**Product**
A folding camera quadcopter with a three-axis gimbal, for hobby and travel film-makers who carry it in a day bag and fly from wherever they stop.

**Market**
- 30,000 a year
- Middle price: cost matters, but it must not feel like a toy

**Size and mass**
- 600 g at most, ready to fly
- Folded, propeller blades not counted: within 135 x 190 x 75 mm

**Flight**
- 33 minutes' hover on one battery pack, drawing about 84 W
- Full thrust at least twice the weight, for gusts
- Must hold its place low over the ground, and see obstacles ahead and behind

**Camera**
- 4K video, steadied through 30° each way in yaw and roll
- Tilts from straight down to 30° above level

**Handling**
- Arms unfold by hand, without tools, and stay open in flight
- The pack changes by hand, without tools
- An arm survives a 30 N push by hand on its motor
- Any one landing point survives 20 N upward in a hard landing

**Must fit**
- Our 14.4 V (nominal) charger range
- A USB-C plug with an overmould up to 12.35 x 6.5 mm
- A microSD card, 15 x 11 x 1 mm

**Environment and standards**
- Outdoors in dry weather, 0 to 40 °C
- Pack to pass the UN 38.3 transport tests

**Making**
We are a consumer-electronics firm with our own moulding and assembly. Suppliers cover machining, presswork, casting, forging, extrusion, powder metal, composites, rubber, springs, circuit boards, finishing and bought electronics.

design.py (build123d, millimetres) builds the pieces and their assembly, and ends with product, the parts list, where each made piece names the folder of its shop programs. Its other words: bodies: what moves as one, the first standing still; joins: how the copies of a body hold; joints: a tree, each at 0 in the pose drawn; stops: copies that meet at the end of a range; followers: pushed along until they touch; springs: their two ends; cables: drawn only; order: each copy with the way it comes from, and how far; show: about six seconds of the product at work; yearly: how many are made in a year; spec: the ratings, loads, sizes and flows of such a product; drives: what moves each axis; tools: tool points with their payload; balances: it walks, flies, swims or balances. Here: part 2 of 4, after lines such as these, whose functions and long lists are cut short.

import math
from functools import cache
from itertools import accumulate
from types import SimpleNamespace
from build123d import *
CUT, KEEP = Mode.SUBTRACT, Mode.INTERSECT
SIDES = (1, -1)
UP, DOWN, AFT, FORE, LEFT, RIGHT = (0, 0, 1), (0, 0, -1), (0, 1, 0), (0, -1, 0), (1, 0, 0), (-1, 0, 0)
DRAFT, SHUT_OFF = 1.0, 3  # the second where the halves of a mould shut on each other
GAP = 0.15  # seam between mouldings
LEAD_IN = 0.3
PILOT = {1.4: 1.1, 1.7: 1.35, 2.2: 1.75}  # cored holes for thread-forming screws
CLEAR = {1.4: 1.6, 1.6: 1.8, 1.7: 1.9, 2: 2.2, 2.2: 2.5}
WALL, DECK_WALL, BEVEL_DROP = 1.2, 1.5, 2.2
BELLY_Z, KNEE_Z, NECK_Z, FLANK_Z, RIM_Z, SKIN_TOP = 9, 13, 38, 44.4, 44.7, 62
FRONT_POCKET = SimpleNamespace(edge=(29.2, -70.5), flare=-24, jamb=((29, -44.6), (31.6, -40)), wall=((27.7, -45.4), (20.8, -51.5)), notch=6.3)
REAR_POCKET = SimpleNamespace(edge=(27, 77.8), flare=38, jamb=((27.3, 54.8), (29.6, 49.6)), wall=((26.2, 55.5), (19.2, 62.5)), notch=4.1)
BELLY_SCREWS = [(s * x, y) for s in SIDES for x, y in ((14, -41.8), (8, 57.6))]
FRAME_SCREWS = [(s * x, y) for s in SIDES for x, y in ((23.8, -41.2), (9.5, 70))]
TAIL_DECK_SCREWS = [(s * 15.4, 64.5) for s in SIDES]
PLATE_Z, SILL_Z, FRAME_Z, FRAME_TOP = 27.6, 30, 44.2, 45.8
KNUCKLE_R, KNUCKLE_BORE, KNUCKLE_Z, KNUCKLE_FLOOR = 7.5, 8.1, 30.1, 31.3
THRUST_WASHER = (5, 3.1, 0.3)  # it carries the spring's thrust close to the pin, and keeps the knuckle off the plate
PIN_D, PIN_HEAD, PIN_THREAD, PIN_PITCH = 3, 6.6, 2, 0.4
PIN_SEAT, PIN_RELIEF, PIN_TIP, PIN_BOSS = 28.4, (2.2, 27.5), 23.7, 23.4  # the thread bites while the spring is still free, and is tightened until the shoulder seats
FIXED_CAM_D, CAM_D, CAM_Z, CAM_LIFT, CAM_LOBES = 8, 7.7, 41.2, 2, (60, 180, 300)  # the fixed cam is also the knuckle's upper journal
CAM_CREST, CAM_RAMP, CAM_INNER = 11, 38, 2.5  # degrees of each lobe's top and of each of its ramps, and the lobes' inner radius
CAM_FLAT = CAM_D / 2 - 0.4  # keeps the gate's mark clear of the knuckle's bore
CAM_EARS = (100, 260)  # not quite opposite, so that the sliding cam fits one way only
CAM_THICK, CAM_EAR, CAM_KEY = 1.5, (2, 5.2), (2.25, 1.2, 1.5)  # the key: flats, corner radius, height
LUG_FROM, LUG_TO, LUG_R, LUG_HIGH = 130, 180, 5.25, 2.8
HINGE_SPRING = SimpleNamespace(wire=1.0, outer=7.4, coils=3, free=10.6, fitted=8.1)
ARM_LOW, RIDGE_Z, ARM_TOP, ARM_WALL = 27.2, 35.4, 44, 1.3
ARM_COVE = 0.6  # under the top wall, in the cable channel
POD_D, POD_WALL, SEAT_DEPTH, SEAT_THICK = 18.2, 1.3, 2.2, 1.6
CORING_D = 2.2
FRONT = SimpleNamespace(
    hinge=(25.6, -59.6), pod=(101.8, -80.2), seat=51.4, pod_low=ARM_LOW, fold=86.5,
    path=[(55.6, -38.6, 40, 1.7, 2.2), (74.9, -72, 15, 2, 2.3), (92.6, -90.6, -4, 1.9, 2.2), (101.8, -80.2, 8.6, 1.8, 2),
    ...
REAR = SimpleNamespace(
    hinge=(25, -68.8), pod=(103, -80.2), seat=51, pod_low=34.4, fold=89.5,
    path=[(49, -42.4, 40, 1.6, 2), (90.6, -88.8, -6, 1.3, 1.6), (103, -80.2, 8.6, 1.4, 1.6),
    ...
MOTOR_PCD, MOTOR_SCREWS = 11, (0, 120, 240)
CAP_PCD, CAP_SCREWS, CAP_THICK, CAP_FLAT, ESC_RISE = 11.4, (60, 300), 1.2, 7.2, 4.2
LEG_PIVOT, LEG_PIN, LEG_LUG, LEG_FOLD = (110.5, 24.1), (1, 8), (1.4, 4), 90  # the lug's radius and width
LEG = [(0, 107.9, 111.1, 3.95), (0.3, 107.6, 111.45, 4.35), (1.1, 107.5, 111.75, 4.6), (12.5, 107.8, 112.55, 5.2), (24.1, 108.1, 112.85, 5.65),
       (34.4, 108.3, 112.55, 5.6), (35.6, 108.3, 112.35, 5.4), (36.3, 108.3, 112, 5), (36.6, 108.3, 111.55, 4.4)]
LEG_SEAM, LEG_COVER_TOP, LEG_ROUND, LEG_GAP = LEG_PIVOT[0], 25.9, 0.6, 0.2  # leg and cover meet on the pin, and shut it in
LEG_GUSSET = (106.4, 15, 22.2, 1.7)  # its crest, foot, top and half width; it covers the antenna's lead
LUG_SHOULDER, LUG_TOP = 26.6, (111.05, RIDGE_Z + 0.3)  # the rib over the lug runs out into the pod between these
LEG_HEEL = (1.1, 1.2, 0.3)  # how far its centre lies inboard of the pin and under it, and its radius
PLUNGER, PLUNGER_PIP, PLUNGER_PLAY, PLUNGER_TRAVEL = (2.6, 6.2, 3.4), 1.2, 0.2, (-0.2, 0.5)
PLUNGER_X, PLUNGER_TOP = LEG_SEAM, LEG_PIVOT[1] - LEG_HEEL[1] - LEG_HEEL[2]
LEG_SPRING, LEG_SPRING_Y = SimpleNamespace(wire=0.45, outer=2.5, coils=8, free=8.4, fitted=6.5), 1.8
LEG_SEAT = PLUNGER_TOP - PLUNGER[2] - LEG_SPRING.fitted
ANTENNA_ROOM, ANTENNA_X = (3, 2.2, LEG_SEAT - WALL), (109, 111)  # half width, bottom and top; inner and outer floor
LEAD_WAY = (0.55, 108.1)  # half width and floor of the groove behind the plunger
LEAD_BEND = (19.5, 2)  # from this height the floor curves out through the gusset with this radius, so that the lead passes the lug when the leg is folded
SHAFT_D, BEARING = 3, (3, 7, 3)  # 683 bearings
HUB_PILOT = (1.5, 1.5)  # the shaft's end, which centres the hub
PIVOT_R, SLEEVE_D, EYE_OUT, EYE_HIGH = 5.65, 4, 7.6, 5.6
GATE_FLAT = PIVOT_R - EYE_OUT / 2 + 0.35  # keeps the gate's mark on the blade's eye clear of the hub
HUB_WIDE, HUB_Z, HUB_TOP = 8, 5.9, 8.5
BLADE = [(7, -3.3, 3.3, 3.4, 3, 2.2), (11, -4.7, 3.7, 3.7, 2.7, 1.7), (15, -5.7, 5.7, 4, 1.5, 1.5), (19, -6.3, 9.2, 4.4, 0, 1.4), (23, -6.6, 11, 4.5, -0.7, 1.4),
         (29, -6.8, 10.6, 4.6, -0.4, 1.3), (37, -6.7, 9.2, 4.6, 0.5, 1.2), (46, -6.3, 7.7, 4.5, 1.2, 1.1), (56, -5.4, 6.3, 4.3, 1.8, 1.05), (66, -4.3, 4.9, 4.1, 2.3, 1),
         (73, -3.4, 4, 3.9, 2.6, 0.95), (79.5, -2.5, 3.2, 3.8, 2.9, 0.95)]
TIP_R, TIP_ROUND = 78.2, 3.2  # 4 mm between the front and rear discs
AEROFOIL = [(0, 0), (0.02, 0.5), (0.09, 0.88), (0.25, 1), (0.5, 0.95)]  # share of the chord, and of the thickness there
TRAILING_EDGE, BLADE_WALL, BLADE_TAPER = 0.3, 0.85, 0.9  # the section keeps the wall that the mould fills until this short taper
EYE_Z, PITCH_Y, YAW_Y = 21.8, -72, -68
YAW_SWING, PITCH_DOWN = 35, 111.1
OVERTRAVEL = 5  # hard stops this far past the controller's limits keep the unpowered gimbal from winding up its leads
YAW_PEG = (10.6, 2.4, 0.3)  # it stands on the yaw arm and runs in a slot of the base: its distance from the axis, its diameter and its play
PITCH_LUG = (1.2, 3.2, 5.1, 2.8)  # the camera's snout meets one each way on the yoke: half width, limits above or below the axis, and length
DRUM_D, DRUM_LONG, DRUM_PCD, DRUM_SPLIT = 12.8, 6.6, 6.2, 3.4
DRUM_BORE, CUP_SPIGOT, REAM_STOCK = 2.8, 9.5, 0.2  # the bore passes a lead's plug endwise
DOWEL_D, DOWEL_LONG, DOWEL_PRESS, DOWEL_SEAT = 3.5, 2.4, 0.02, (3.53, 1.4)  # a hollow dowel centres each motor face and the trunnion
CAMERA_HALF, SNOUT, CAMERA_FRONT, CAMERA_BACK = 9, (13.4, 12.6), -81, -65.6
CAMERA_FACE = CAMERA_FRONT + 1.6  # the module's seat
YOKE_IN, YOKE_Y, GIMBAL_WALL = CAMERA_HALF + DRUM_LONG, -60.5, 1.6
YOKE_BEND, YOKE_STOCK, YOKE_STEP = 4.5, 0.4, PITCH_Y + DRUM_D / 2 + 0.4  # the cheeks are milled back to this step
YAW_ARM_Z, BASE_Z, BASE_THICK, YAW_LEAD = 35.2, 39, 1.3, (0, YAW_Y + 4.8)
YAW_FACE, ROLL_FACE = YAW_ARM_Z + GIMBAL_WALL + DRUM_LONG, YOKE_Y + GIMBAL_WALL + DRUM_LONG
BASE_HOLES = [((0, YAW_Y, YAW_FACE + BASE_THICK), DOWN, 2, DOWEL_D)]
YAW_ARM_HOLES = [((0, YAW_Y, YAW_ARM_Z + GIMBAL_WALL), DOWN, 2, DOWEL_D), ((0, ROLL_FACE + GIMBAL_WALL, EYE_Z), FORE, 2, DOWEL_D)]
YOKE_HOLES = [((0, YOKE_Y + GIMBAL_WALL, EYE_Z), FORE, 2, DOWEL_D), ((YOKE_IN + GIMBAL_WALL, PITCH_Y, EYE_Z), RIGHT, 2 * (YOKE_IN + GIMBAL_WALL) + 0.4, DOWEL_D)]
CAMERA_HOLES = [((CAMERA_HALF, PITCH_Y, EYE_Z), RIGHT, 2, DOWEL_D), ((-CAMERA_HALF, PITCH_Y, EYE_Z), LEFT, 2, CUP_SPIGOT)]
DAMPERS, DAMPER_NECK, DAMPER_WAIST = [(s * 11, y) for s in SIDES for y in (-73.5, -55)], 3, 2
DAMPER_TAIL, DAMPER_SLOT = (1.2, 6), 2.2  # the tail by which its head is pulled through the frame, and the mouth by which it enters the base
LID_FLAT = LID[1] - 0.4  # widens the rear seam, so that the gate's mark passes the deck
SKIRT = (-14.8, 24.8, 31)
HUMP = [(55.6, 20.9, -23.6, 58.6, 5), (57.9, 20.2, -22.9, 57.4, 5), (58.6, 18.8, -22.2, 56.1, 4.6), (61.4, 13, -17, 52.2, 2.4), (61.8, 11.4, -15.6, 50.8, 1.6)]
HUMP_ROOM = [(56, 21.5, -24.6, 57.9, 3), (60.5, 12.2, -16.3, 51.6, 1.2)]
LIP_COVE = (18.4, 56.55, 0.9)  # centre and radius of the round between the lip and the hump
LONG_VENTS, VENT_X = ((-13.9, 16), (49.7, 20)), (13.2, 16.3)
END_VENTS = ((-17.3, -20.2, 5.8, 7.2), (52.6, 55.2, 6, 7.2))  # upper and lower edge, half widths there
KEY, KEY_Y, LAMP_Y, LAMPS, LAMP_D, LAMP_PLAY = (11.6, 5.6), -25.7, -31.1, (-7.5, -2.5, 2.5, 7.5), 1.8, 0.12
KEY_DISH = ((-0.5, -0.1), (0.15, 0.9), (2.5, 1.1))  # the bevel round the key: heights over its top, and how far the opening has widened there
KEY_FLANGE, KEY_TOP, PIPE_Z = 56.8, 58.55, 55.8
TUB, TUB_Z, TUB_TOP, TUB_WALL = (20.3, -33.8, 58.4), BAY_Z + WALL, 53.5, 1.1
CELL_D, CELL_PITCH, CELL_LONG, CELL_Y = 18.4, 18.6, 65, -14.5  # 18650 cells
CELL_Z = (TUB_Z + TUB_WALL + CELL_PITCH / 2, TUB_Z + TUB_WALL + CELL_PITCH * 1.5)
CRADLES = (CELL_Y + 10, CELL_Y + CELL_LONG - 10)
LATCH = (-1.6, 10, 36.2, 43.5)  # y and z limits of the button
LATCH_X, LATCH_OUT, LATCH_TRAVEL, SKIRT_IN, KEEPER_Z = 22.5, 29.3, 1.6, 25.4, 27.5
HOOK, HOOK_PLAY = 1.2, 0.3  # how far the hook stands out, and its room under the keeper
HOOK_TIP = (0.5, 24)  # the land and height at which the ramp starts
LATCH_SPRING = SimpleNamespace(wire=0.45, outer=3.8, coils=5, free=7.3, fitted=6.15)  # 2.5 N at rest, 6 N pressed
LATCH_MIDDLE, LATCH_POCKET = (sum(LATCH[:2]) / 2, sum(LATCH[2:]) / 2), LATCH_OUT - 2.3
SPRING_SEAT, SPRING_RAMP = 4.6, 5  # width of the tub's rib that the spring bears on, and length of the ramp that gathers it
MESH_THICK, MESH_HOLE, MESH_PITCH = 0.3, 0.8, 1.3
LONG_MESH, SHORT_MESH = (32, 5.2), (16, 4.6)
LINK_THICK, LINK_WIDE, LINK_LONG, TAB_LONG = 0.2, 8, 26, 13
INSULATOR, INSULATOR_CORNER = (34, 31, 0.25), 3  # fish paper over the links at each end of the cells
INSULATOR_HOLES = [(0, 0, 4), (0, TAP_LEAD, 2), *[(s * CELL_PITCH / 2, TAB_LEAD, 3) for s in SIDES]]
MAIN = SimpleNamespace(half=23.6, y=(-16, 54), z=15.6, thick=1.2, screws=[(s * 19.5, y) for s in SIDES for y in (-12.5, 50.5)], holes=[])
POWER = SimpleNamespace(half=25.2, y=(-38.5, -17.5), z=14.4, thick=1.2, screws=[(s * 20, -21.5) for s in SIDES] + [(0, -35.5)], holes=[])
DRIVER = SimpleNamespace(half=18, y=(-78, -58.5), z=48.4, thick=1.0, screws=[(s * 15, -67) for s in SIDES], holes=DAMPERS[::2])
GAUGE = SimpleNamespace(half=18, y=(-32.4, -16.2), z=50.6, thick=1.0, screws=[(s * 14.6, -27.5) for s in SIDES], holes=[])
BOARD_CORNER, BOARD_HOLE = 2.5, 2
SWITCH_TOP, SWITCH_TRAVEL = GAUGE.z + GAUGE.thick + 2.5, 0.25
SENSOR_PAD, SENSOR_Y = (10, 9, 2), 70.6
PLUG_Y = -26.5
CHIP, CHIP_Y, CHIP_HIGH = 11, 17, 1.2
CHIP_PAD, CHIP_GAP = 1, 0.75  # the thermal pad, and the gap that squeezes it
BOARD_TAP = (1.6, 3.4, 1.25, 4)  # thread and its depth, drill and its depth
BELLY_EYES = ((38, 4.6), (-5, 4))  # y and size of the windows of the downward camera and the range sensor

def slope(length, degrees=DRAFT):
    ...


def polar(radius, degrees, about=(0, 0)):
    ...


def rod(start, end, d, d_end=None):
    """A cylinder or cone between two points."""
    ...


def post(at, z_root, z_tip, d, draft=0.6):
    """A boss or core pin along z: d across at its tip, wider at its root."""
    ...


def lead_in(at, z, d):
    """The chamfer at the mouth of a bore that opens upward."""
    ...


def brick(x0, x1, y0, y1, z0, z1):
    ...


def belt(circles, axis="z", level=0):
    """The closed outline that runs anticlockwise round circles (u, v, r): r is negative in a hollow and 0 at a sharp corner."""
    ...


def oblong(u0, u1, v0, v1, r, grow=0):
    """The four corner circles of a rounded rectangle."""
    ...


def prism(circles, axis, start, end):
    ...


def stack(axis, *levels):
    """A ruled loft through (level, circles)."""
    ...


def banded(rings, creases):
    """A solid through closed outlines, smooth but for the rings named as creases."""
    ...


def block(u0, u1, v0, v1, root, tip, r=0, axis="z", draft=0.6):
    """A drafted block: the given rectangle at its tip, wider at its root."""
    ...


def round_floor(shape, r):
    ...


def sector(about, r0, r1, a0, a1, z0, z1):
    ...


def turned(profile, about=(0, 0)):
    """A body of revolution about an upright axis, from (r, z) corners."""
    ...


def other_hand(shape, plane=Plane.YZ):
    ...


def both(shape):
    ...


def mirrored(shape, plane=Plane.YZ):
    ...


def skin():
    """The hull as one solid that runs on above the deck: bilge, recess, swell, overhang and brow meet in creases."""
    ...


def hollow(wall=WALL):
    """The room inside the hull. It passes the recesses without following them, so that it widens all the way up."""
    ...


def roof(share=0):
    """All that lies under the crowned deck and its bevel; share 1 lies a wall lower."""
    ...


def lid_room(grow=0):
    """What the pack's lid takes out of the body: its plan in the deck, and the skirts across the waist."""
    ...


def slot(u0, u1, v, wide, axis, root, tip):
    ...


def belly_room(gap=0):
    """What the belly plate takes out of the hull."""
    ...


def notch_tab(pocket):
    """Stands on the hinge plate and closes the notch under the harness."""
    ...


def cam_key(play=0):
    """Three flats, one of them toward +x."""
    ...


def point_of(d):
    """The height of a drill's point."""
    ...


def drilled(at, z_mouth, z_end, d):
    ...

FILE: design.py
def hinge_casting(arm, outline, tab, screws, holes=()):
    """Carries two knuckles, and is the floor of their pockets. Its lugs are the arms' stops at both ends of the fold."""
    with BuildPart() as plate:
        add(prism(outline + [(-x, y, r) for x, y, r in outline[::-1]], "z", PLATE_Z, SILL_Z))
        add(both(post(arm.hinge, PLATE_Z + 0.5, PIN_BOSS, 4.6, 2)) + both(tab))
        add(both(sector(arm.hinge, LUG_R + 0.2, KNUCKLE_R, LUG_FROM, LUG_TO, SILL_Z - 0.5, SILL_Z + LUG_HIGH)))
        add([post(at, SILL_Z + 1, PLATE_Z - 1, CLEAR[2.2], 0) for at in screws], mode=CUT)
        for at in holes:
            add(post(at, SILL_Z + 1, PLATE_Z - 1, 4, 0), mode=CUT)
    return plate.part


def hinge_plate(arm, casting):
    with BuildPart() as plate:
        add(casting)
        for d, z in ((PIN_D, PIN_SEAT), PIN_RELIEF, (PIN_THREAD, PIN_BOSS - 1)):
            add(both(drilled(arm.hinge, SILL_Z + 1, z, d)), mode=CUT)
    return plate.part


def front_hinge_casting():
    outline = [(14, -52.2, -4), (18.7, -59.2, 0.7), (19.3, -62.4, -1.6), (22.2, -66.1, 0.7), (22.5, -67.6, -0.7), (24.1, -69.7, 0.8), (26.3, -69.7, 0.8), (24.6, -63, 4), (24.7, -54, 4), (38, -48, -10),
               (26.6, -39.2, 1.5), (21.2, -39.2, 1.5), (16.4, -37.8, -2.4)]
    return hinge_casting(FRONT, outline, notch_tab(FRONT_POCKET), FRAME_SCREWS[::2])


def rear_hinge_casting():
    outline = [(21.5, -75.4, 2.8), (25.2, -72.8, 2.8), (25, -68, 4), (25.9, -56, 1), (16.3, -54.6, -6.4), (13.4, -62, 1), (6, -62.6, -2)]
    return hinge_casting(REAR, outline, other_hand(notch_tab(REAR_POCKET), Plane.XZ), [(x, -y) for x, y in FRAME_SCREWS[1::2]], [(x, -y) for x, y in TAIL_DECK_SCREWS])


def make_front_hinge_plate():
    return hinge_plate(FRONT, front_hinge_casting())


def make_rear_hinge_plate():
    return hinge_plate(REAR, rear_hinge_casting())


def board_seats():
    return [(at, b.z) for b in (MAIN, POWER) for at in b.screws]


@cache
def belly_casting():
    floor = BELLY_Z + WALL / 2
    with BuildPart() as plate:
        add(skin())
        add(hollow(), mode=CUT)
        add(belly_room(GAP), mode=KEEP)
        add([post(at, floor, z, 3.6, 2) for at, z in board_seats()])
        add(block(-6, 6, CHIP_Y - 6, CHIP_Y + 6, floor, MAIN.z - CHIP_HIGH - CHIP_GAP, 1.5, draft=3))  # pedestal under the processor
        add([block(x - 0.5, x + 0.5, MAIN.y[0] + 2, MAIN.y[1] - 6, floor, 12, draft=3) for x in (-13.6, -10.4, 10.4, 13.6)])  # fins in the air stream
        add(block(-4.4, 4.4, CHIP_Y - 4.4, CHIP_Y + 4.4, BELLY_Z - 1, 12, 1, draft=3), mode=CUT)
        with BuildSketch(Plane.XY.offset(BELLY_Z)):
            with Locations(*BELLY_SCREWS):
                Circle(CLEAR[1.7] / 2)
            for y, d in BELLY_EYES:
                with Locations((0, y)):
                    Circle(d / 2)
        extrude(amount=WALL, mode=CUT)
    return plate.part


def make_belly_plate():
    thread, tapped_deep, drill, drilled_deep = BOARD_TAP
    with BuildPart() as plate:
        add(belly_casting())
        add([drilled(at, z + 1, z - drilled_deep, drill) for at, z in board_seats()], mode=CUT)
        add([post(at, z + 1, z - tapped_deep, thread, 0) for at, z in board_seats()], mode=CUT)
    return plate.part

# ======== Arms

ARMS = {"front": FRONT, "rear": REAR}


def pod_bores(arm):
    """The motor's recess, and the controller's room under its seat."""
    floor, inner = arm.seat - SEAT_DEPTH, POD_D - 2 * POD_WALL
    return [post(arm.pod, arm.seat + 1, floor, inner - 0.2), post(arm.pod, arm.pod_low - 1, floor - SEAT_THICK, inner - slope(floor - arm.pod_low, 1.2))]


@cache
def arm_skin(name):
    """The six-sided beam with its knuckle and pod, before the cover is cut from it."""
    arm, r = ARMS[name], POD_D / 2

    def outline(column, extra=0):
        return [(*arm.hinge, KNUCKLE_R - 0.15 * bool(column) - extra), *[(x, y, bend - (0, top, low)[column] - extra) for x, y, bend, top, low in arm.path]]

    with BuildPart() as blend:  # where the beam's top runs into the pod
        add(turned([(r - 1, ARM_TOP - 1), (r + 2.4, ARM_TOP - 1), (r + 2.4, ARM_TOP - 0.1), (r + 1, ARM_TOP + 0.3), (r + 0.3, ARM_TOP + 1), (r - 0.2, ARM_TOP + 2.2), (r - 1, ARM_TOP + 2.2)], arm.pod))
        add(brick(85, arm.pod[0], arm.seam[-1][1] - 4.5, arm.seam[-1][1] - 0.05, ARM_TOP - 0.6, ARM_TOP + 3), mode=KEEP)
    with BuildPart() as body:
        add(stack("z", (ARM_LOW, outline(2)), (RIDGE_Z, outline(0)), (ARM_TOP - 0.4, outline(1, -0.05)), (ARM_TOP, outline(1, 0.35))))
        add([prism(ramp, "y", -100, -40) for ramp in arm.ramps], mode=CUT)
        add(turned([(0, arm.pod_low), (r - 0.45, arm.pod_low), (r - 0.05, arm.pod_low + 0.4), (r + 0.05, RIDGE_Z + 0.3), (r - 0.15, arm.seat), (0, arm.seat)], arm.pod))
        add(blend.part)
        add(pod_bores(arm), mode=CUT)
    return body.part


def cover_room(arm, gap=0):
    """All that lies behind the cover's seam."""
    (x0, y0), *middle, (x1, y1) = arm.seam
    return prism([(x0 + gap, y0 + gap / 4), *[(x, y + gap / 4) for x, y in middle], (x1 - gap, y1 + gap / 4), (x1 - gap + 0.6, -30), (x0 + gap - 0.6, -30)], "z", 20, ARM_TOP + 0.1 - gap)


def wire_slot(arm):
    end, z, wide = arm.slot
    return slot(arm.hinge[0] + 5.3, end, z, wide, "y", -30, arm.channel[0][1] + 5)


@cache
def arm_slide(name):
    """The steel that forms the cable channel, the screw bosses in it and the cover's seat."""
    arm = ARMS[name]
    top, out = ARM_TOP - ARM_WALL, -30.5
    with BuildPart() as slide:
        add(stack("x", *[(x, [(y + 1.5, low), (out, low - slope(out - y, 0.7)), (out, top + slope(out - y, 0.7)), (y + 1.8, top - ARM_COVE, ARM_COVE), (y, max(RIDGE_Z, low + 1))]) for x, y, low in arm.channel]))
        for x, y, z in arm.screws:
            wall = z + math.copysign(3.4, z - RIDGE_Z)
            add(stack("y", *[(level, [(x, min(z, wall), r), (x, max(z, wall), r)]) for level, r in ((y - 16, 1.8), (y - 2.1, 1.6))]), mode=CUT)
        add([rod((x, y - 5.8, z), (x, y, z), PILOT[1.4]) for x, y, z in arm.screws])
        add([wire_slot(arm), cover_room(arm)])
    return slide.part


def cam_turn(arm):
    """Turns the sliding cam so that its lobes pass the fixed ones half way through the fold."""
    return CAM_LOBES[0] - arm.fold / 2


def cam_sink(arm):
    """At both stops the cams still stand this far up their ramps, and so keep the arm pressed home."""
    return CAM_LIFT * (CAM_CREST + CAM_RAMP - arm.fold / 2) / CAM_RAMP


def knuckle_bore(arm):
    wide, reach = CAM_EAR
    keyway = block(2, reach + 0.2, -wide / 2 - 0.05, wide / 2 + 0.05, ARM_TOP + 1, CAM_Z - CAM_THICK - CAM_LIFT - 0.6)
    return [post(arm.hinge, ARM_TOP + 1, KNUCKLE_FLOOR, KNUCKLE_BORE - 0.2), *[Pos(*arm.hinge) * Rot(Z=cam_turn(arm) + a) * keyway for a in CAM_EARS],
            post(arm.hinge, KNUCKLE_FLOOR + 1, SILL_Z - 1, PIN_D + 0.1, 0), post(arm.hinge, SILL_Z - 1, SILL_Z + THRUST_WASHER[2], THRUST_WASHER[0] - 0.06, 0)]


def yoke_relief():
    """Bevels a front knuckle where the yoke passes it at full yaw and roll."""
    corners = ((KNUCKLE_R - 2.1, SILL_Z - 0.5), (KNUCKLE_R + 0.5, SILL_Z - 0.5), (KNUCKLE_R + 0.5, SILL_Z + 3.8))
    face = Face(Wire.make_polygon([(*polar(r, LUG_TO + 14, FRONT.hinge), z) for r, z in corners]))
    return Solid.revolve(face, 36, Axis((*FRONT.hinge, 0), (0, 0, 1)))


def leg_pin_hole():
    x, z = LEG_PIVOT
    return rod((x, FRONT.pod[1] - 8, z), (x, -30, z), LEG_PIN[0] + 0.1)


def lug_width(grow=0):
    """The room between the flanks of the leg's lug, with y measured from the pod's axis."""
    half, top = LEG_LUG[1] / 2 + grow, FRONT.seat
    return stack("z", *[(z, oblong(104, 130, -y, y, 0)) for z, y in ((PLUNGER_TOP - 1, half - 0.05), (LUG_SHOULDER, half), (top, half + slope(top - LUG_SHOULDER, SHUT_OFF)))])


@cache
def arm_body(name):
    arm = ARMS[name]
    floor, board = arm.seat - SEAT_DEPTH, arm.pod_low + ESC_RISE + 0.8
    with BuildPart() as body:
        add(arm_skin(name))
        for a in CAP_SCREWS:  # bosses for the controller and the cap
            add(stack("z", *[(z, [(*polar(CAP_PCD / 2 + out, a, arm.pod), r) for out in (0, 1.3)]) for z, r in ((board, 1.45), (floor - 0.5, 1.65))]))
        if arm is FRONT:  # the leg's lug
            (x, z), (r, wide), (inboard, under, heel), y = LEG_PIVOT, LEG_LUG, LEG_HEEL, arm.pod[1]
            with BuildPart(mode=Mode.ADD):
                add(prism([(x - inboard, z - under, heel), (x, z, r), (x + r + 0.04, LUG_SHOULDER), LUG_TOP, (x - 0.6, LUG_TOP[1]), (x - 0.6, floor - 0.5), (x - r - 0.25, floor - 0.5)], "y", y - wide, y + wide))
                add(Pos(0, y) * lug_width(), mode=KEEP)
            add([leg_pin_hole(), yoke_relief()], mode=CUT)
        add(arm_slide(name), mode=CUT)
        add([*knuckle_bore(arm), post(arm.coring, SILL_Z - 1, ARM_TOP - 3.5, CORING_D)], mode=CUT)
        add([lead_in(arm.hinge, ARM_TOP, KNUCKLE_BORE), lead_in(arm.pod, arm.seat, POD_D - 2 * POD_WALL - 0.15)], mode=CUT)
        add(sector(arm.hinge, LUG_R, KNUCKLE_R + 1, LUG_FROM - arm.fold, LUG_TO, SILL_Z - 1, SILL_Z + LUG_HIGH + 0.2), mode=CUT)
        add([post(polar(CAP_PCD / 2, a, arm.pod), board - 1, board + 4.5, PILOT[1.4], 0) for a in CAP_SCREWS], mode=CUT)
        with BuildSketch(Plane.XY.offset(floor)):  # the motor's seat
            with Locations(*[polar(MOTOR_PCD / 2, a, arm.pod) for a in MOTOR_SCREWS]):
                Circle(CLEAR[1.6] / 2)
            with Locations(arm.pod):
                Circle(2.5)
            with Locations(polar(MOTOR_PCD / 2, 180, arm.pod)):  # for the phase leads
                Circle(1.5)
        extrude(amount=-SEAT_THICK, mode=CUT)
    return body.part


@cache
def arm_cover(name):
    arm = ARMS[name]
    with BuildPart() as cover:
        add(arm_skin(name))
        add(cover_room(arm, 0.08), mode=KEEP)
        with BuildPart():
            add([rod((x, y + 2, z), (x, y - 2.1, z), 3.7, 3.6) for x, y, z in arm.screws])
            add(arm_skin(name), mode=KEEP)
            add(Pos(0, 0.3, 0) * cover_room(arm), mode=CUT)
        add([rod((x, y - 1.2, z), (x, y + 6, z), 2.75, 2.95) for x, y, z in arm.screws], mode=CUT)
        add([rod((x, y - 4, z), (x, y, z), CLEAR[1.4]) for x, y, z in arm.screws] + [wire_slot(arm)], mode=CUT)
    return cover.part


def make_front_left_arm():
    return arm_body("front")


def make_front_right_arm():
    return mirrored(arm_body("front"))


def make_rear_right_arm():
    return arm_body("rear")


def make_rear_left_arm():
    return mirrored(arm_body("rear"))


def make_front_left_cover():
    return arm_cover("front")


def make_front_right_cover():
    return mirrored(arm_cover("front"))


def make_rear_right_cover():
    return arm_cover("rear")


def make_rear_left_cover():
    return mirrored(arm_cover("rear"))

def make_pod_cap():
    r = POD_D / 2 - POD_WALL - 0.15
    screws = [polar(CAP_PCD / 2, a) for a in CAP_SCREWS]
    with BuildPart() as cap:
        with BuildSketch():
            Circle(r)
        extrude(amount=CAP_THICK)
        add([post(at, 0.5, ESC_RISE, 4.2, 1) for at in screws])
        add(post((0, 0), -1, ESC_RISE + 1, 2 * r - 0.1), mode=KEEP)
        add([post(at, -1, 1.3, 2.8, 1) for at in screws] + [post(at, 0, ESC_RISE + 1, CLEAR[1.4], 0) for at in screws], mode=CUT)
        add([brick(7.05, 9, -4, 4, -1, 2), brick(1.8, 9, -LEG_GUSSET[3] - LEG_GAP, LEG_GUSSET[3] + LEG_GAP, -1, 2)], mode=CUT)  # a flat to clock it, and a notch for the antenna's lead and the folded leg's gusset
        add(brick(-9, -CAP_FLAT, -4, 4, -1, 2), mode=CUT)  # room for the gate's mark
        add([prism(oblong(x - 0.55, x + 0.55, -2.4, 2.4, 0.5), "z", -1, 2) for x in (-4.6, -2.4, -0.2)], mode=CUT)  # cooling slots
    return cap.part


def leg_section(z, inner, outer, half):
    r, flank = outer - LEG_SEAM, half - LEG_ROUND - slope(LEG_SEAM - inner, 2)
    return belt([(LEG_SEAM, r - half, r), (LEG_SEAM, half - r, r), (inner + LEG_ROUND, flank, LEG_ROUND), (inner + LEG_ROUND, -flank, LEG_ROUND)], "z", z)


def leg_pockets(side):
    """What the leg (1) or its cover (-1) has of the antenna's pocket, the plunger's chamber, the pin's seat and the lead's way."""
    (half, low, high), (x, z), (pin, long), (way, floor) = ANTENNA_ROOM, LEG_PIVOT, LEG_PIN, LEAD_WAY
    deep, wide, _ = (size + PLUNGER_PLAY for size in PLUNGER)
    root, foot, (start, bend) = LEG_SEAM - side, PLUNGER_TOP - PLUNGER[2] - 1, LEAD_BEND
    tip = floor - bend - 0.3
    narrow = way - slope(floor - tip, SHUT_OFF)
    groove = prism([(floor, foot), (ANTENNA_X[0] + 0.4, foot - 2.6), (root, foot - 2.6), (root, z), (tip, z), (tip, start + bend + 0.1), (floor - bend, start, -bend)], "y", -half, half)
    pockets = [block(-half, half, low, high, root, ANTENNA_X[side > 0], 0.7, "x"), rod((x, -long / 2 - 0.1, z), (x, long / 2 + 0.1, z), pin),
               block(-wide / 2, wide / 2, LEG_SEAT, PLUNGER_TOP - PLUNGER_TRAVEL[0], root, LEG_SEAM + side * deep / 2, 0, "x")]
    grooves = [groove & block(-narrow, narrow, LEG_SEAT, PLUNGER_TOP, root, tip, 0, "x", SHUT_OFF), brick(ANTENNA_X[0] + 0.3, root, -way, way, high - 1, LEG_SEAT + 1)]
    return pockets + grooves * (side < 0)


def leg_saddle():
    """The leg's head lies against the pod, and has a slot for the lug."""
    (x, z), (r, _), (rib, top) = LEG_PIVOT, LEG_LUG, LUG_TOP
    low, out, play = z - r - LEG_GAP, x + r + GAP, GAP - 0.05
    with BuildPart() as saddle:
        add(prism([(x - 5, low), (out, low), (out, LUG_SHOULDER), (rib + play, top + LEG_GAP), (x - 5, top + LEG_GAP)], "y", -4, 4))
        add(lug_width(LEG_GAP), mode=KEEP)
        add(post((FRONT.pod[0], 0), LEG_COVER_TOP, LEG[-1][0] + 1, POD_D + 0.13, 0))
    return saddle.part


def leg_half(side):
    """Drawn at its distance from the middle line, with y measured from the pod's axis."""
    with BuildPart() as half:
        add(banded([leg_section(*row) for row in LEG], (2, 5)))
        add(brick(100, LEG_SEAM, -8, 8, -1, LEG_COVER_TOP), mode=CUT if side > 0 else KEEP)
        add(leg_saddle(), mode=CUT)
    return half.part


def make_leg():
    half, low, _ = ANTENNA_ROOM
    with BuildPart() as leg:
        add(leg_half(1))
        add(leg_pockets(1), mode=CUT)
        add([rod((ANTENNA_X[1] + 0.2, s * (half - 0.65), low + 0.65), (LEG_SEAM - 0.7, s * (half - 0.65), low + 0.65), 1.5 - 2 * GAP) for s in SIDES])  # pilots for the cover
    return leg.part


def make_leg_cover():
    crest, foot, top, half = LEG_GUSSET
    with BuildPart() as cover:
        add(leg_half(-1))
        add(stack("x", (ANTENNA_X[0] - 0.5, oblong(-half, half, foot - 1, top, 0.5)), (crest, oblong(0.6 - half, half - 0.6, top - 1.4, top - 0.1, 0.4))))
        add(leg_pockets(-1), mode=CUT)
    return cover.part


def make_leg_plunger():
    """z = 0 is the face that bears on the lug."""
    deep, wide, high = PLUNGER
    with BuildPart() as plunger:
        with BuildSketch():
            RectangleRounded(deep, wide, 0.3)
        extrude(amount=-high)
        add([rod((0, s * LEG_SPRING_Y, 0.1 - high), (0, s * LEG_SPRING_Y, -high - PLUNGER_PIP), 1.55, 1.3) for s in SIDES])  # pips for the springs
    return plunger.part


# ======== Hinge parts


def cam_lobes(z, way, turn):
    """Three lobes with helical ramps, standing on the face at z."""
    steps = 4
    ramp = [(CAM_CREST / 2 + CAM_RAMP * k / steps, CAM_LIFT * (1 - k / steps)) for k in range(steps + 1)]
    stations = [(-a, high) for a, high in ramp[::-1]] + ramp
    return [Solid.make_loft([Wire.make_polygon([(*polar(r, lobe + turn + a), z + way * h) for r, h in ((CAM_INNER - 0.1, -0.3), (4.6, -0.3), (4.6, high), (CAM_INNER, high))]) for a, high in stations], ruled=True)
            for lobe in CAM_LOBES]


def make_fixed_cam():
    """z = 0 lies on the crests of its lobes."""
    top = FRAME_Z - CAM_Z
    end = top + CAM_KEY[2]
    with BuildPart() as cam:
        add(rod((0, 0, CAM_LIFT), (0, 0, top), FIXED_CAM_D + 4))
        add(cam_lobes(CAM_LIFT, -1, 0))
        add(turned([(0, -0.1), (FIXED_CAM_D / 2 - LEAD_IN, -0.1), (FIXED_CAM_D / 2, 0.5), (FIXED_CAM_D / 2, top + 1), (0, top + 1)]), mode=KEEP)
        add(stack("z", (top, cam_key()), (end - LEAD_IN, cam_key()), (end, cam_key(-0.2))))
        add([rod((0, 0, -1), (0, 0, 6), PIN_D + 0.05), lead_in((0, 0), end, PIN_D - 0.2)], mode=CUT)
    return cam.part


def make_sliding_cam():
    wide, reach = CAM_EAR
    with BuildPart() as cam:
        add(rod((0, 0, -CAM_THICK), (0, 0, 0), CAM_D + 4))
        add(cam_lobes(0, 1, -CAM_LOBES[0]))
        add(rod((0, 0, -3), (0, 0, 3), CAM_D), mode=KEEP)
        with BuildSketch(Plane.XY.offset(-CAM_THICK)):
            with Locations(*[Location(polar(reach - 1.5, a), a) for a in CAM_EARS]):
                RectangleRounded(3, wide - 0.1, 0.3)
        extrude(amount=CAM_THICK - 0.2)
        add([rod((0, 0, -3), (0, 0, 3), PIN_D + 0.15), lead_in((0, 0), 0, PIN_D + 0.15), brick(-5, -CAM_FLAT, -2.5, 2.5, -3, 3)], mode=CUT)
    return cam.part


def hinge_pin_profile():
    """z = 0 is the head's bearing face. The shoulder has the slope of the drilled seat."""
    r, thread, head, tip = (PIN_D - 0.05) / 2, PIN_THREAD / 2, PIN_HEAD / 2, PIN_TIP - FRAME_TOP
    shoulder = [(at, PIN_SEAT - FRAME_TOP - point_of(PIN_D - 2 * at)) for at in (thread, r)]
    return [(0, tip), (thread - 0.2, tip), (thread, tip + 0.2), *shoulder, (r, -0.15), (r + 0.15, 0), (head - 0.2, 0), (head, 0.2), (head, 1.1), (head - 0.4, 1.5), (0, 1.5)]


def make_hinge_pin():
    with BuildPart() as pin:
        add(turned(hinge_pin_profile()))
        with BuildSketch(Plane.XY.offset(1.5)):
            RegularPolygon(1, 6, major_radius=False)
        extrude(amount=-1.2, mode=CUT)
    return pin.part


def tube(outer, bore, length):
    with BuildPart() as piece:
        with BuildSketch():
            Circle(outer / 2)
            Circle(bore / 2, mode=CUT)
        extrude(amount=length)
    return piece.part


def coil(s):
    return tube(s.outer, s.outer - 2 * s.wire, s.fitted)


def make_hinge_spring():
    return coil(HINGE_SPRING)


def make_latch_spring():
    return coil(LATCH_SPRING)


def make_leg_spring():
    return coil(LEG_SPRING)


# ======== Propellers. z = 0 is the top of the bell.


def camber(row, t):
    """The point of a blade section's mean line at t, from 0 at the leading to 1 at the trailing edge."""
    r, lead, trail, z0, z1, _ = row
    return Vector(r, lead + (trail - lead) * t, z0 + (z1 - z0) * t + 0.2 * (trail - lead) * t * (1 - t) * min(r / 20, 1))


def blade_section(row):
    """An aerofoil with a round nose, laid above and below the mean line."""
    taper = BLADE_TAPER / (row[2] - row[1])
    stations = [(t, row[5] * share) for t, share in AEROFOIL]
    stations += [(1 - 2 * taper, BLADE_WALL + 0.5 * (stations[-1][1] - BLADE_WALL)), (1 - taper, BLADE_WALL), (1 - taper / 2, 0.6 * BLADE_WALL + 0.4 * TRAILING_EDGE), (1, TRAILING_EDGE)]
    upper, lower = (Edge.make_spline([camber(row, t) + Vector(0, 0, s * thick / 2) for t, thick in stations], parameters=[math.sqrt(t) for t, _ in stations]) for s in SIDES)
    return Wire([upper, Edge.make_line(upper @ 1, lower @ 1), lower])


@cache
def make_clockwise_blade():
    low, middle = 0.15, 0.15 + EYE_HIGH / 2
    with BuildPart() as blade:
        add(Solid.make_loft([blade_section(row) for row in BLADE]))
        add(tip_trim(), mode=CUT)
        add(turned([(0, low), (EYE_OUT / 2 - 0.05, low), (EYE_OUT / 2, middle), (EYE_OUT / 2 - 0.05, low + EYE_HIGH), (0, low + EYE_HIGH)], (PIVOT_R, 0)))
        add(post((PIVOT_R, 0), 7, -1, SLEEVE_D + 0.1), mode=CUT)
        add(prism([(0, -1), (GATE_FLAT + 0.06, -1), (GATE_FLAT, middle), (GATE_FLAT + 0.06, 7), (0, 7)], "y", -3, 3), mode=CUT)
    return blade.part


def tip_trim():
    """What rounds the blade's tip."""
    with BuildPart() as trim:
        add(brick(TIP_R - TIP_ROUND - 1, 90, -8, 8, -3, 8))
        add(prism([(60, -14), (TIP_R - TIP_ROUND, 0.35, TIP_ROUND), (60, 14.7)], "z", -4, 9), mode=CUT)
    return trim.part


def make_anticlockwise_blade():
    return mirrored(make_clockwise_blade(), Plane.XZ)


def make_hub():
    pivots = [(s * PIVOT_R, 0) for s in SIDES]
    end = HUB_WIDE / 2 - 0.15

    def outline(grow):
        return [(PIVOT_R, 0, end + grow), (0, 0.4, end + 0.1 + grow), (-PIVOT_R, 0, end + grow), (0, -0.4, end + 0.1 + grow)]

    with BuildPart() as hub:
        add(stack("z", (HUB_Z, outline(0)), (HUB_TOP - 0.3, outline(-0.05)), (HUB_TOP, outline(-0.35))))
        add([rod((*at, 0), (*at, HUB_Z + 0.5), SLEEVE_D - 0.1, SLEEVE_D + 0.04) for at in pivots])
        add([post((0, 0), HUB_Z + 0.5, 0, 3.3), block(-0.65, 0.65, -4.1, 4.1, HUB_Z + 0.5, 0, 0.3)])
        add([post(at, HUB_TOP + 1, HUB_TOP - 1, 4.1, 1) for at in pivots] + [post(at, HUB_TOP, -1, CLEAR[2], 0) for at in pivots], mode=CUT)
        add([post((0, 0), HUB_TOP + 1, HUB_Z - 1.5, 1.5), post((0, 0), -1, HUB_PILOT[1] + 0.5, HUB_PILOT[0] + 0.03)], mode=CUT)
        with BuildSketch(Plane.XY.offset(HUB_TOP)):  # the lattice
            with Locations(*[(x, s * y) for s in SIDES for x, y in ((-2.2, 0.9), (2.2, 0.9), (-2.7, 2.65), (-0.9, 2.75), (0.9, 2.75), (2.7, 2.65))]):
                RectangleRounded(1.1, 1, 0.2)
        extrude(amount=-1.4, mode=CUT)
    return hub.part


# ======== Gimbal


def drum_holes(centre, way, across, start, end):
    """The two cored screw holes for one face of a gimbal motor."""
    centre, way, across = Vector(centre), Vector(way), Vector(across)
    return [rod(centre + across * off + way * start, centre + across * off + way * end, CLEAR[1.6]) for off in (DRUM_PCD / 2, -DRUM_PCD / 2)]


def reamed(casting, holes):
    """A casting with its reamed holes, each given by its mouth, way, depth and size."""
    with BuildPart() as piece:
        add(casting)
        add([rod(Vector(mouth) - Vector(way) * 0.2, Vector(mouth) + Vector(way) * depth, d) for mouth, way, depth, d in holes], mode=CUT)
    return piece.part


def gimbal_base_casting():
    (x, y0), (_, y1) = DAMPERS[:2]
    reach, peg, play = YAW_PEG
    swing = YAW_SWING + OVERTRAVEL - math.degrees(play / reach)
    with BuildPart() as base:
        add(prism([(0, YAW_Y, 9.6), (x, y0, 3.4), (x, y1, 3.4), (-x, y1, 3.4), (-x, y0, 3.4)], "z", BASE_Z, BASE_Z + BASE_THICK))
        add(post((0, YAW_Y), BASE_Z + 0.5, YAW_FACE + BASE_THICK, DRUM_D + 3.2, 3))
        add(post((0, YAW_Y), BASE_Z - 1, YAW_FACE, DRUM_D + 0.4, 3), mode=CUT)
        add([post(at, BASE_Z - 1, BASE_Z + 2, DAMPER_NECK, 0) for at in DAMPERS], mode=CUT)
        add([brick(x, 2 * x, y - DAMPER_SLOT / 2, y + DAMPER_SLOT / 2, BASE_Z - 1, BASE_Z + 2) for x, y in DAMPERS], mode=CUT)
        with BuildSketch(Plane.XY.offset(BASE_Z)):  # the slot's ends are the yaw stops
            with BuildLine() as track:
                CenterArc((0, YAW_Y), reach, 90 - swing, 2 * swing)
            SlotArc(track.edges()[0], peg + 2 * play)
        extrude(amount=BASE_THICK, mode=CUT)
        add(drum_holes((0, YAW_Y, YAW_FACE), UP, LEFT, -1, 3) + [post(YAW_LEAD, YAW_FACE - 1, YAW_FACE + 3, DRUM_BORE, 0)], mode=CUT)
    return base.part


def make_gimbal_base():
    return reamed(gimbal_base_casting(), BASE_HOLES)


def make_damper():
    """z = 0 is the underside of the gimbal's base."""
    neck, waist, plate, frame, top = DAMPER_NECK / 2, DAMPER_WAIST / 2, BASE_THICK, FRAME_Z - BASE_Z, FRAME_TOP - BASE_Z
    tail, end = DAMPER_TAIL[0] / 2, top + DAMPER_TAIL[1]
    with BuildPart() as damper:
        add(turned([(0, -1.2), (1.7, -1.2), (2.5, -0.6), (2.5, 0), (neck, 0), (neck, plate), (2.5, plate), (2.5, plate + 0.6), (waist, plate + 1.1), (waist, frame - 1.1), (2.5, frame - 0.6),
                    (2.5, frame), (neck, frame), (neck, top), (2.1, top), (2.1, top + 0.3), (tail, top + 2), (tail, end - 0.3), (tail - 0.2, end), (0, end)]))
    return damper.part


def yaw_arm_casting():
    seat, top, r = ROLL_FACE, YAW_ARM_Z + GIMBAL_WALL, 5.5
    with BuildPart() as arm:
        add(prism([(0, EYE_Z, r), (r, top), (-r, top)], "y", seat, seat + GIMBAL_WALL))
        add(prism([(0, YAW_Y, r - 0.4), (r, seat + 0.01), (-r, seat + 0.01)], "z", YAW_ARM_Z - 1, top))
        add(prism([(YAW_Y - 7, YAW_ARM_Z + 0.12), (YAW_Y - 7, 30), (seat, 30), (seat, YAW_ARM_Z - 1), (seat - 0.8, YAW_ARM_Z - 0.26)], "x", -8, 8), mode=CUT)
        add(post((0, YAW_Y + YAW_PEG[0]), top - 0.5, BASE_Z + BASE_THICK, YAW_PEG[1], 3))
        add(drum_holes((0, seat, EYE_Z), AFT, LEFT, -1, 3) + drum_holes((0, YAW_Y, top), DOWN, LEFT, -1, 3), mode=CUT)
    return arm.part


def make_yaw_arm():
    return reamed(yaw_arm_casting(), YAW_ARM_HOLES)


def hollow_dowel_profile():
    r, bore, edge = (DOWEL_D + DOWEL_PRESS) / 2, DRUM_BORE / 2, 0.1
    return [(bore, 0), (r - edge, 0), (r, LEAD_IN), (r, DOWEL_LONG), (bore, DOWEL_LONG)]


def make_hollow_dowel():
    """z = 0 is its leading end."""
    with BuildPart() as dowel:
        add(turned(hollow_dowel_profile()))
    return dowel.part


def yoke_gap():
    """The room between the cheeks as they are cast."""
    inner, front = YOKE_IN - YOKE_STOCK, PITCH_Y - 8
    mouth = inner + slope(YOKE_Y - YOKE_BEND - front)
    return prism([(-mouth, front), (mouth, front), *[(s * (inner - YOKE_BEND), YOKE_Y - YOKE_BEND, YOKE_BEND) for s in SIDES]], "z", 0, 2 * EYE_Z)


def pitch_lug(side):
    """The upper (1) or lower (-1) pitch stop, bevelled so that the snout lies flat on it."""
    half, near, far, long = PITCH_LUG
    with BuildPart() as lug:
        add(block(-half, half, EYE_Z + side * near, EYE_Z + side * far, YOKE_Y + 0.5, YOKE_Y - long, 0.4, "y", 3))
        add(camera_shape(0).rotate(Axis((0, PITCH_Y, EYE_Z), RIGHT), side * (PITCH_DOWN + OVERTRAVEL)), mode=CUT)
    return lug.part


def yoke_casting():
    r, bend, outer = 5.5, 6.6, YOKE_IN + GIMBAL_WALL
    with BuildPart() as casting:
        add(prism([(-outer, PITCH_Y - 7), (outer, PITCH_Y - 7), *[(s * (outer - bend), YOKE_Y + GIMBAL_WALL - bend, bend) for s in SIDES]], "z", EYE_Z - 7, EYE_Z + 7))
        add(yoke_gap(), mode=CUT)
        add(prism([(PITCH_Y, EYE_Z, r), (YOKE_Y + 3, EYE_Z - 3.6), (YOKE_Y + 3, EYE_Z + 3.6)], "x", -20, 20), mode=KEEP)
        add(rod((0, YOKE_Y, EYE_Z), (0, YOKE_Y + GIMBAL_WALL, EYE_Z), 2 * r))
        add([pitch_lug(s) for s in SIDES])
        add(drum_holes((0, YOKE_Y, EYE_Z), AFT, LEFT, -1, 3) + drum_holes((0, PITCH_Y, EYE_Z), LEFT, UP, -20, 20), mode=CUT)
    return casting.part


def make_yoke():
    with BuildPart() as yoke:
        add(reamed(yoke_casting(), YOKE_HOLES))
        add(brick(-YOKE_IN, YOKE_IN, PITCH_Y - 8, YOKE_STEP, EYE_Z - 9, EYE_Z + 9), mode=CUT)
    return yoke.part


def cap_notch():
    return brick(-0.8, 0.8, 3.5, 6, -1, 1.35)


def make_yoke_cap():
    """Hides the screws and the lead on the yoke's side; its notch points to +y."""
    with BuildPart() as cap:
        add(turned([(0, 1.45), (4.55, 1.45), (4.6, 0), (5.5, 0), (5.45, 1.85), (4.9, 2.4), (0, 2.4)]))
        add(cap_notch(), mode=CUT)
    return cap.part


def camera_shape(wall, past=0):
    wide, high = SNOUT
    back, r = CAMERA_BACK - WALL + past, DRUM_D / 2 - wall
    lean = slope(back - PITCH_Y, 1)
    with BuildPart() as shape:
        with BuildPart():
            add(prism([(PITCH_Y, EYE_Z, r), (back, EYE_Z - r - lean), (back, EYE_Z + r + lean)], "x", -12, 12))
            add(block(wall - CAMERA_HALF, CAMERA_HALF - wall, 10, 34, back + 1, PITCH_Y - 7, 0, "y", 0.6) if wall else brick(-CAMERA_HALF, CAMERA_HALF, -90, -60, 10, 34), mode=KEEP)
        add(block(wall - wide / 2, wide / 2 - wall, EYE_Z - high / 2 + wall, EYE_Z + high / 2 - wall, PITCH_Y - 0.5, CAMERA_FACE if wall else CAMERA_FRONT, 2.2 - wall, "y", 0.55))
    return shape.part


def camera_side_holes():
    axis = (0, PITCH_Y, EYE_Z)
    return drum_holes(axis, LEFT, UP, 6, 30), [rod((-6, PITCH_Y, EYE_Z), (-30, PITCH_Y, EYE_Z), CUP_SPIGOT - 2 * REAM_STOCK)]


def camera_casting():
    wide, high = SNOUT
    with BuildPart() as case:
        add(camera_shape(0))
        add(camera_shape(WALL, 1), mode=CUT)
        add(block(0.8 - wide / 2, wide / 2 - 0.8, EYE_Z - high / 2 + 0.8, EYE_Z + high / 2 - 0.8, CAMERA_FRONT - 1, CAMERA_FRONT + 0.5, 1.4, "y", 2), mode=CUT)
        add(rod((0, CAMERA_FRONT, EYE_Z), (0, CAMERA_FRONT + 2, EYE_Z), 9.2), mode=CUT)
        for holes in camera_side_holes():
            add(holes, mode=CUT)
    return case.part


def make_camera_case():
    return reamed(camera_casting(), CAMERA_HOLES)


def make_camera_back():
    seam, r = CAMERA_BACK - WALL, DRUM_D / 2
    with BuildPart() as back:
        add(stack("y", (seam, oblong(-CAMERA_HALF, CAMERA_HALF, EYE_Z - r, EYE_Z + r, 1)), (CAMERA_BACK, oblong(-CAMERA_HALF, CAMERA_HALF, EYE_Z - r, EYE_Z + r, 1, -0.5))))
        add([block(s * 6.6, s * 7.75, EYE_Z - 5.15, EYE_Z + 5.15, seam + 0.5, seam - 0.8, 0.3, "y", 1) for s in SIDES])
    return back.part


def bearing_cup_profile():
    """z = 0 lies on the camera case; the bearing is bonded in from the far end."""
    r, seat, spigot, floor = DRUM_D / 2, (BEARING[1] + 0.03) / 2, (CUP_SPIGOT - 0.03) / 2, DRUM_SPLIT - BEARING[2]
    return [(3, -WALL), (spigot - 0.3, -WALL), (spigot, 0.3 - WALL), (spigot, 0), (r - 0.3, 0), (r, 0.3), (r, DRUM_SPLIT - 0.3), (r - 0.3, DRUM_SPLIT), (seat + 0.3, DRUM_SPLIT), (seat, DRUM_SPLIT - 0.3), (seat, floor), (3, floor)]


def make_bearing_cup():
    with BuildPart() as cup:
        add(turned(bearing_cup_profile()))
    return cup.part


def trunnion_profile():
    """z = 0 lies on the yoke; the pin points to the camera. It finds its depth in the bearing while the adhesive is wet, so the yoke's width puts no thrust on the balls."""
    r, face, pin = DRUM_D / 2, DRUM_LONG - DRUM_SPLIT, (BEARING[0] - 0.03) / 2
    return [(0, 0), (r - 0.3, 0), (r, 0.3), (r, face - 0.6), (r - 0.3, face - 0.3), (pin, face - 0.3), (pin, face + 2.8), (pin - 0.3, face + 3.1), (0, face + 3.1)]


def make_trunnion():
    with BuildPart() as trunnion:
        add(turned(trunnion_profile()))
        add([rod((0, s * DRUM_PCD / 2, 0), (0, s * DRUM_PCD / 2, DRUM_LONG - DRUM_SPLIT), 1.6) for s in SIDES], mode=CUT)
        add([post((0, 0), -1, DOWEL_SEAT[1], DOWEL_SEAT[0], 0), post((0, 0), -1, DOWEL_SEAT[1] + 0.6, DOWEL_D - REAM_STOCK, 0)], mode=CUT)
    return trunnion.part


# ======== Pack


def hump(levels):
    return stack("z", *[(z, oblong(-half, half, y0, y1, r)) for z, half, y0, y1, r in levels])


def vents():
    x0, x1 = VENT_X
    shapes = [[(x0, tip + math.copysign(1.7, end - tip)), (x1, tip), (x1, end), (x0, end)] for tip, end in LONG_VENTS]
    shapes += [[(-x, y) for x, y in shape] for shape in shapes] + [[(a, top), (b, low), (-b, low), (-a, top)] for top, low, a, b in END_VENTS]
    return [Solid.extrude(Face(Wire.make_polygon([(x, y, 57.2) for x, y in shape])), (0, 0, 6)) for shape in shapes]


def latch_windows():
    y0, y1, z0, z1 = LATCH
    return both(block(y0 - GAP, y1 + GAP, z0 - GAP, z1 + GAP, 45, SKIRT_IN - 1, 0.9, "x"))


def inside_lip(grow=0):
    half, y0, y1 = TUB
    wall = TUB_WALL - grow
    return block(wall - half, half - wall, y0 + wall, y1 - wall, TUB_TOP - 1, 62, 4 - wall)


def hump_room(grow=0):
    """The hollow of the hump, as far as it lies within the lip."""
    with BuildPart() as room:
        add(Pos(Z=grow) * hump([(TUB_TOP, *HUMP_ROOM[0][1:]), *HUMP_ROOM]))
        add(inside_lip(grow), mode=KEEP)
        x, z, r = LIP_COVE
        add(prism([(-21, 52), (21, 52), (x, z, r + grow), (12, 64), (-12, 64), (-x, z, r + grow)], "y", -40, 70), mode=KEEP)
    return room.part


def lid_hollow():
    with BuildPart() as hollow:
        add(block(0.3 - SKIRT_IN, SKIRT_IN - 0.3, -45, 70, SKIRT[2] - 1, 58.6, draft=0.62))
        add(roof(1), mode=KEEP)
        add(hump_room())
    return hollow.part


def cradle(y, half, root, tip, cell_z):
    """A rib with seats for two cells."""
    with BuildPart() as rib:
        add(block(-half, half, y - 0.5, y + 0.5, root, tip))
        add([rod((s * CELL_PITCH / 2, y - 2, cell_z), (s * CELL_PITCH / 2, y + 2, cell_z), CELL_PITCH + 0.04) for s in SIDES], mode=CUT)
    return rib.part


@cache
def make_pack_lid():
    half, y0, y1 = TUB
    with BuildPart() as lip:
        add(block(-half, half, y0, y1, 59, TUB_TOP, 4))
        add(inside_lip(), mode=CUT)
        add(roof(0.5), mode=KEEP)
    with BuildPart() as tongues:  # they locate the tub for welding
        inner = half - TUB_WALL
        for y in (y0 + 13, y1 - 5.4):
            add(both(block(inner - 1.15, inner - 0.12, y - 1.2, y + 1.2, 60, TUB_TOP - 1.3)) + both(block(inner - 0.5, inner + 0.4, y - 1.2, y + 1.2, 60, TUB_TOP)))
        add(roof(0.5) + hump_room(0.5), mode=KEEP)
    with BuildPart() as lid:
        add(skin())
        add(roof(), mode=KEEP)
        add(lid_room(), mode=KEEP)
        add(hump(HUMP))
        add(lid_hollow(), mode=CUT)
        add([lip.part, tongues.part, *[cradle(y, 11.5, HUMP_ROOM[1][0] + 0.4, 56, CELL_Z[1]) for y in CRADLES]])
        add(vents(), mode=CUT)
        add([*latch_windows(), brick(-30, 30, LID_FLAT, 70, 50, 66)], mode=CUT)
        with BuildSketch(Plane.XY.offset(56.5)):
            with Locations((0, KEY_Y)):
                RectangleRounded(KEY[0] + 0.3, KEY[1] + 0.3, 1.5)
            with Locations(*[(x, LAMP_Y) for x in LAMPS]):
                Circle(LAMP_D / 2 + LAMP_PLAY)
        extrude(amount=4, mode=CUT)
        wide, deep = (size / 2 + GAP for size in KEY)
        add(stack("z", *[(KEY_TOP + rise, oblong(-wide, wide, KEY_Y - deep, KEY_Y + deep, 1.5, grow)) for rise, grow in KEY_DISH]), mode=CUT)
    return lid.part


def tub_shape(wall):
    half, y0, y1 = TUB
    return round_floor(stack("z", (TUB_Z + wall, oblong(-half, half, y0, y1, 4, -0.4 - wall)), (TUB_TOP + wall, oblong(-half, half, y0, y1, 4, -wall))), TUB_WALL + 0.6 - wall)


def spring_ramp():
    """Bevels the tub's rim and rib to within the reach of a free latch spring, so that the rising tub presses the spring home."""
    start, seat, foot = LATCH_POCKET - LATCH_SPRING.free - 0.1, LATCH_POCKET - LATCH_SPRING.fitted, TUB_TOP - SPRING_RAMP
    y, half, lean = LATCH_MIDDLE[0], SPRING_SEAT / 2 + 0.3, slope(SPRING_RAMP + 1, SHUT_OFF + 1)
    top = start - (seat + 0.1 - start) / SPRING_RAMP
    return stack("z", (foot, oblong(seat + 0.1, seat + 3, y - half, y + half, 0)), (TUB_TOP + 1, oblong(top, seat + 3 + lean, y - half - lean, y + half + lean, 0)))

def boss_cores(grow=0):
    """The hollows of the board's two pillars, open below."""
    return [post(at, TUB_Z - 1, GAUGE.z - 6 + grow, 1.9 + 2 * grow, 1.5) for at in GAUGE.screws]


def make_pack_tub():
    floor, (middle, z) = TUB_Z + TUB_WALL, LATCH_MIDDLE
    with BuildPart() as tub:
        add(tub_shape(0))
        add(tub_shape(TUB_WALL), mode=CUT)
        for y in (LATCH[0] + 0.6, LATCH[1] - 0.6):  # stops behind the latches
            add(both(block(TUB[0] - 0.7, LATCH_X - LATCH_TRAVEL - 0.12, y - 0.5, y + 0.5, TUB_TOP, KEEPER_Z + 3)))
        add(both(block(TUB[0] - 0.7, LATCH_POCKET - LATCH_SPRING.fitted - 0.03, middle - SPRING_SEAT / 2, middle + SPRING_SEAT / 2, TUB_TOP, z - 3)))
        add(both(spring_ramp()), mode=CUT)
        add([cradle(y, 19.4, floor - 0.5, floor + 4.5, CELL_Z[0]) for y in CRADLES])
        add([post(at, floor - 0.5, GAUGE.z, 3.8, 1.5) for at in GAUGE.screws])
        add(boss_cores() + [post(at, GAUGE.z + 1, GAUGE.z - 4.8, PILOT[1.7], 0) for at in GAUGE.screws], mode=CUT)
        add(block(-8, 8, PLUG_Y - 2.5, PLUG_Y + 2.5, TUB_Z - 1, floor + 1, 0.8), mode=CUT)
    return tub.part


def make_latch():
    """The left one; y is measured from its middle."""
    y0, y1, z0, z1 = LATCH
    half, back, face, catch = (y1 - y0) / 2, LATCH_X + 1.2, LATCH_OUT - 1.3, KEEPER_Z - HOOK_PLAY
    land, tip = HOOK_TIP
    with BuildPart() as latch:
        add(prism(oblong(-half - 1.6, half + 1.6, tip, z1 + 2, 0.8), "x", LATCH_X, back))
        add(stack("x", (back - 0.5, oblong(-half, half, z0, z1, 0.8, 0.04)), (face - 0.3, oblong(-half, half, z0, z1, 0.8, -0.02)), (face, oblong(-half, half, z0, z1, 0.8, -0.3))))
        add(stack("x", (face - 0.2, oblong(0.4 - half, half - 0.4, z0 + 0.4, z1 - 2.6, 0.6)), (LATCH_OUT, oblong(1.5 - half, half - 1.5, z0 + 0.8, z1 - 3.2, 0.6))))
        add([block(s * (half - 0.5), s * (half + 1.4), z0 + 1, z1 - 1, back - 0.5, SKIRT_IN - 0.12, 0.2, "x") for s in SIDES])  # ears
        add(brick(back - 0.5, back + HOOK, -half, half, tip, catch))  # hook
        add(prism([(LATCH_X + land, tip - 1), (back + HOOK + 1, tip - 1), (back + HOOK + 1, catch - 0.5), (back + HOOK, catch - 0.5), (LATCH_X + land, tip)], "y", -half - 2, half + 2), mode=CUT)  # its ramp
        add(block(1.2 - half, half - 1.2, z0 + 1.2, z1 - 1.2, LATCH_X - 1, LATCH_POCKET, 0.4, "x"), mode=CUT)
        grip = LATCH_SPRING.outer - 2 * LATCH_SPRING.wire + 0.05
        add(facing((LATCH_POCKET, 0, LATCH_MIDDLE[1]), RIGHT) * turned([(0, -0.5), (grip / 2, -0.5), (grip / 2, 0.9), (grip / 2 - LEAD_IN, 2.2), (0, 2.2)]))  # the spring's end coil grips this pip
    return latch.part


def make_power_key():
    """z = 0 lies on the switch; y is measured from its middle."""
    wide, deep = KEY
    flange, top = KEY_FLANGE - SWITCH_TOP, KEY_TOP - SWITCH_TOP
    with BuildPart() as key:
        with BuildSketch(Plane.XY.offset(flange - 1)):
            RectangleRounded(wide + 2, deep + 0.4, 1.5)
        extrude(amount=1)
        add(stack("z", *[(z, oblong(-wide / 2, wide / 2, -deep / 2, deep / 2, 1.4, grow)) for z, grow in ((flange - 0.5, 0), (top - 0.25, -0.04), (top, -0.3))]))
        add(post((0, 0), flange - 0.5, 0, 2))
    return key.part


def make_light_pipe():
    with BuildPart() as pipe:
        add(prism(oblong(LAMPS[0] - 1.6, LAMPS[-1] + 1.6, LAMP_Y - 1.2, LAMP_Y + 1.2, 0.6), "z", PIPE_Z, PIPE_Z + 1.1))
        add([rod((x, LAMP_Y, PIPE_Z + 0.5), (x, LAMP_Y, PIPE_Z + 2.6), LAMP_D) for x in LAMPS] + [post((x, LAMP_Y), PIPE_Z + 0.2, GAUGE.z + GAUGE.thick + 1.4, 1.6) for x in LAMPS])
    return pipe.part


def mesh_holes(length):
    count = int((length - 2) / MESH_PITCH)
    return [((k - (count - abs(row) - 1) / 2) * MESH_PITCH, row * MESH_PITCH * math.sin(math.pi / 3)) for row in (-1, 0, 1) for k in range(count - abs(row))]


def mesh(length, wide):
    with BuildPart() as sheet:
        with BuildSketch():
            RectangleRounded(length, wide, 0.5)
            with Locations(*mesh_holes(length)):
                Circle(MESH_HOLE / 2, mode=CUT)
        extrude(amount=MESH_THICK)
    return sheet.part


def make_long_mesh():
    return mesh(*LONG_MESH)


def make_short_mesh():
    return mesh(*SHORT_MESH)


def link(length):
    with BuildPart() as strip:
        with BuildSketch():
            RectangleRounded(length, LINK_WIDE, 1.5)
            Circle(1, mode=CUT)
        extrude(amount=LINK_THICK)
    return strip.part


def make_cell_link():
    return link(LINK_LONG)


def make_cell_tab():
    return link(TAB_LONG)


def make_insulator():
    with BuildPart() as sheet:
        with BuildSketch():
            RectangleRounded(*INSULATOR[:2], INSULATOR_CORNER)
            for x, y, d in INSULATOR_HOLES:
                with Locations((x, y)):
                    Circle(d / 2, mode=CUT)
        extrude(amount=INSULATOR[2])
    return sheet.part


def make_sensor_pad():
    with BuildPart() as pad:
        with BuildSketch():
            RectangleRounded(*SENSOR_PAD[:2], 1)
        extrude(amount=SENSOR_PAD[2])
    return pad.part


# ======== Circuit boards. Each is drawn at its place in plan, with its underside at z = 0.


def board(sizes):
    with BuildPart() as bare:
        with BuildSketch():
            with Locations((0, sum(sizes.y) / 2)):
                RectangleRounded(2 * sizes.half, sizes.y[1] - sizes.y[0], BOARD_CORNER)
            with Locations(*sizes.screws, *sizes.holes):
                Circle(BOARD_HOLE / 2, mode=CUT)
        extrude(amount=sizes.thick)
    return bare.part


def make_main_board():
    return board(MAIN)


def make_power_board():
    return board(POWER)


def make_gimbal_board():
    return board(DRIVER)


def make_pack_board():
    return board(GAUGE)




def cross_recess(top, span, deep):
    return [stack("z", (top - deep, oblong(-a / 3, a / 3, -b / 3, b / 3, 0)), (top + 0.1, oblong(-a, a, -b, b, 0))) for a, b in ((span / 2, span / 10), (span / 10, span / 2))]


def pan_screw(d, length, head, high, point):
    """z = 0 is the head's bearing face."""
    with BuildPart() as screw:
        add(turned([(0, -length), (d * (0.1 if point > d / 2 else 0.38), -length), (d / 2, point - length), (d / 2, 0), (head / 2, 0), (head / 2, high * 0.5), (head * 0.33, high), (0, high)]))
        add(cross_recess(high, head * 0.6, high * 0.65), mode=CUT)
    return screw.part


def tapping_screw(d, length):
    return pan_screw(d, length, 1.9 * d, 0.83 * d, 0.8 * d)


def make_small_screw():
    return tapping_screw(1.4, 4)


def make_cap_screw():
    return tapping_screw(1.4, 7)


def make_shell_screw():
    return tapping_screw(1.7, 5)


def make_deck_screw():
    return tapping_screw(1.7, 7)
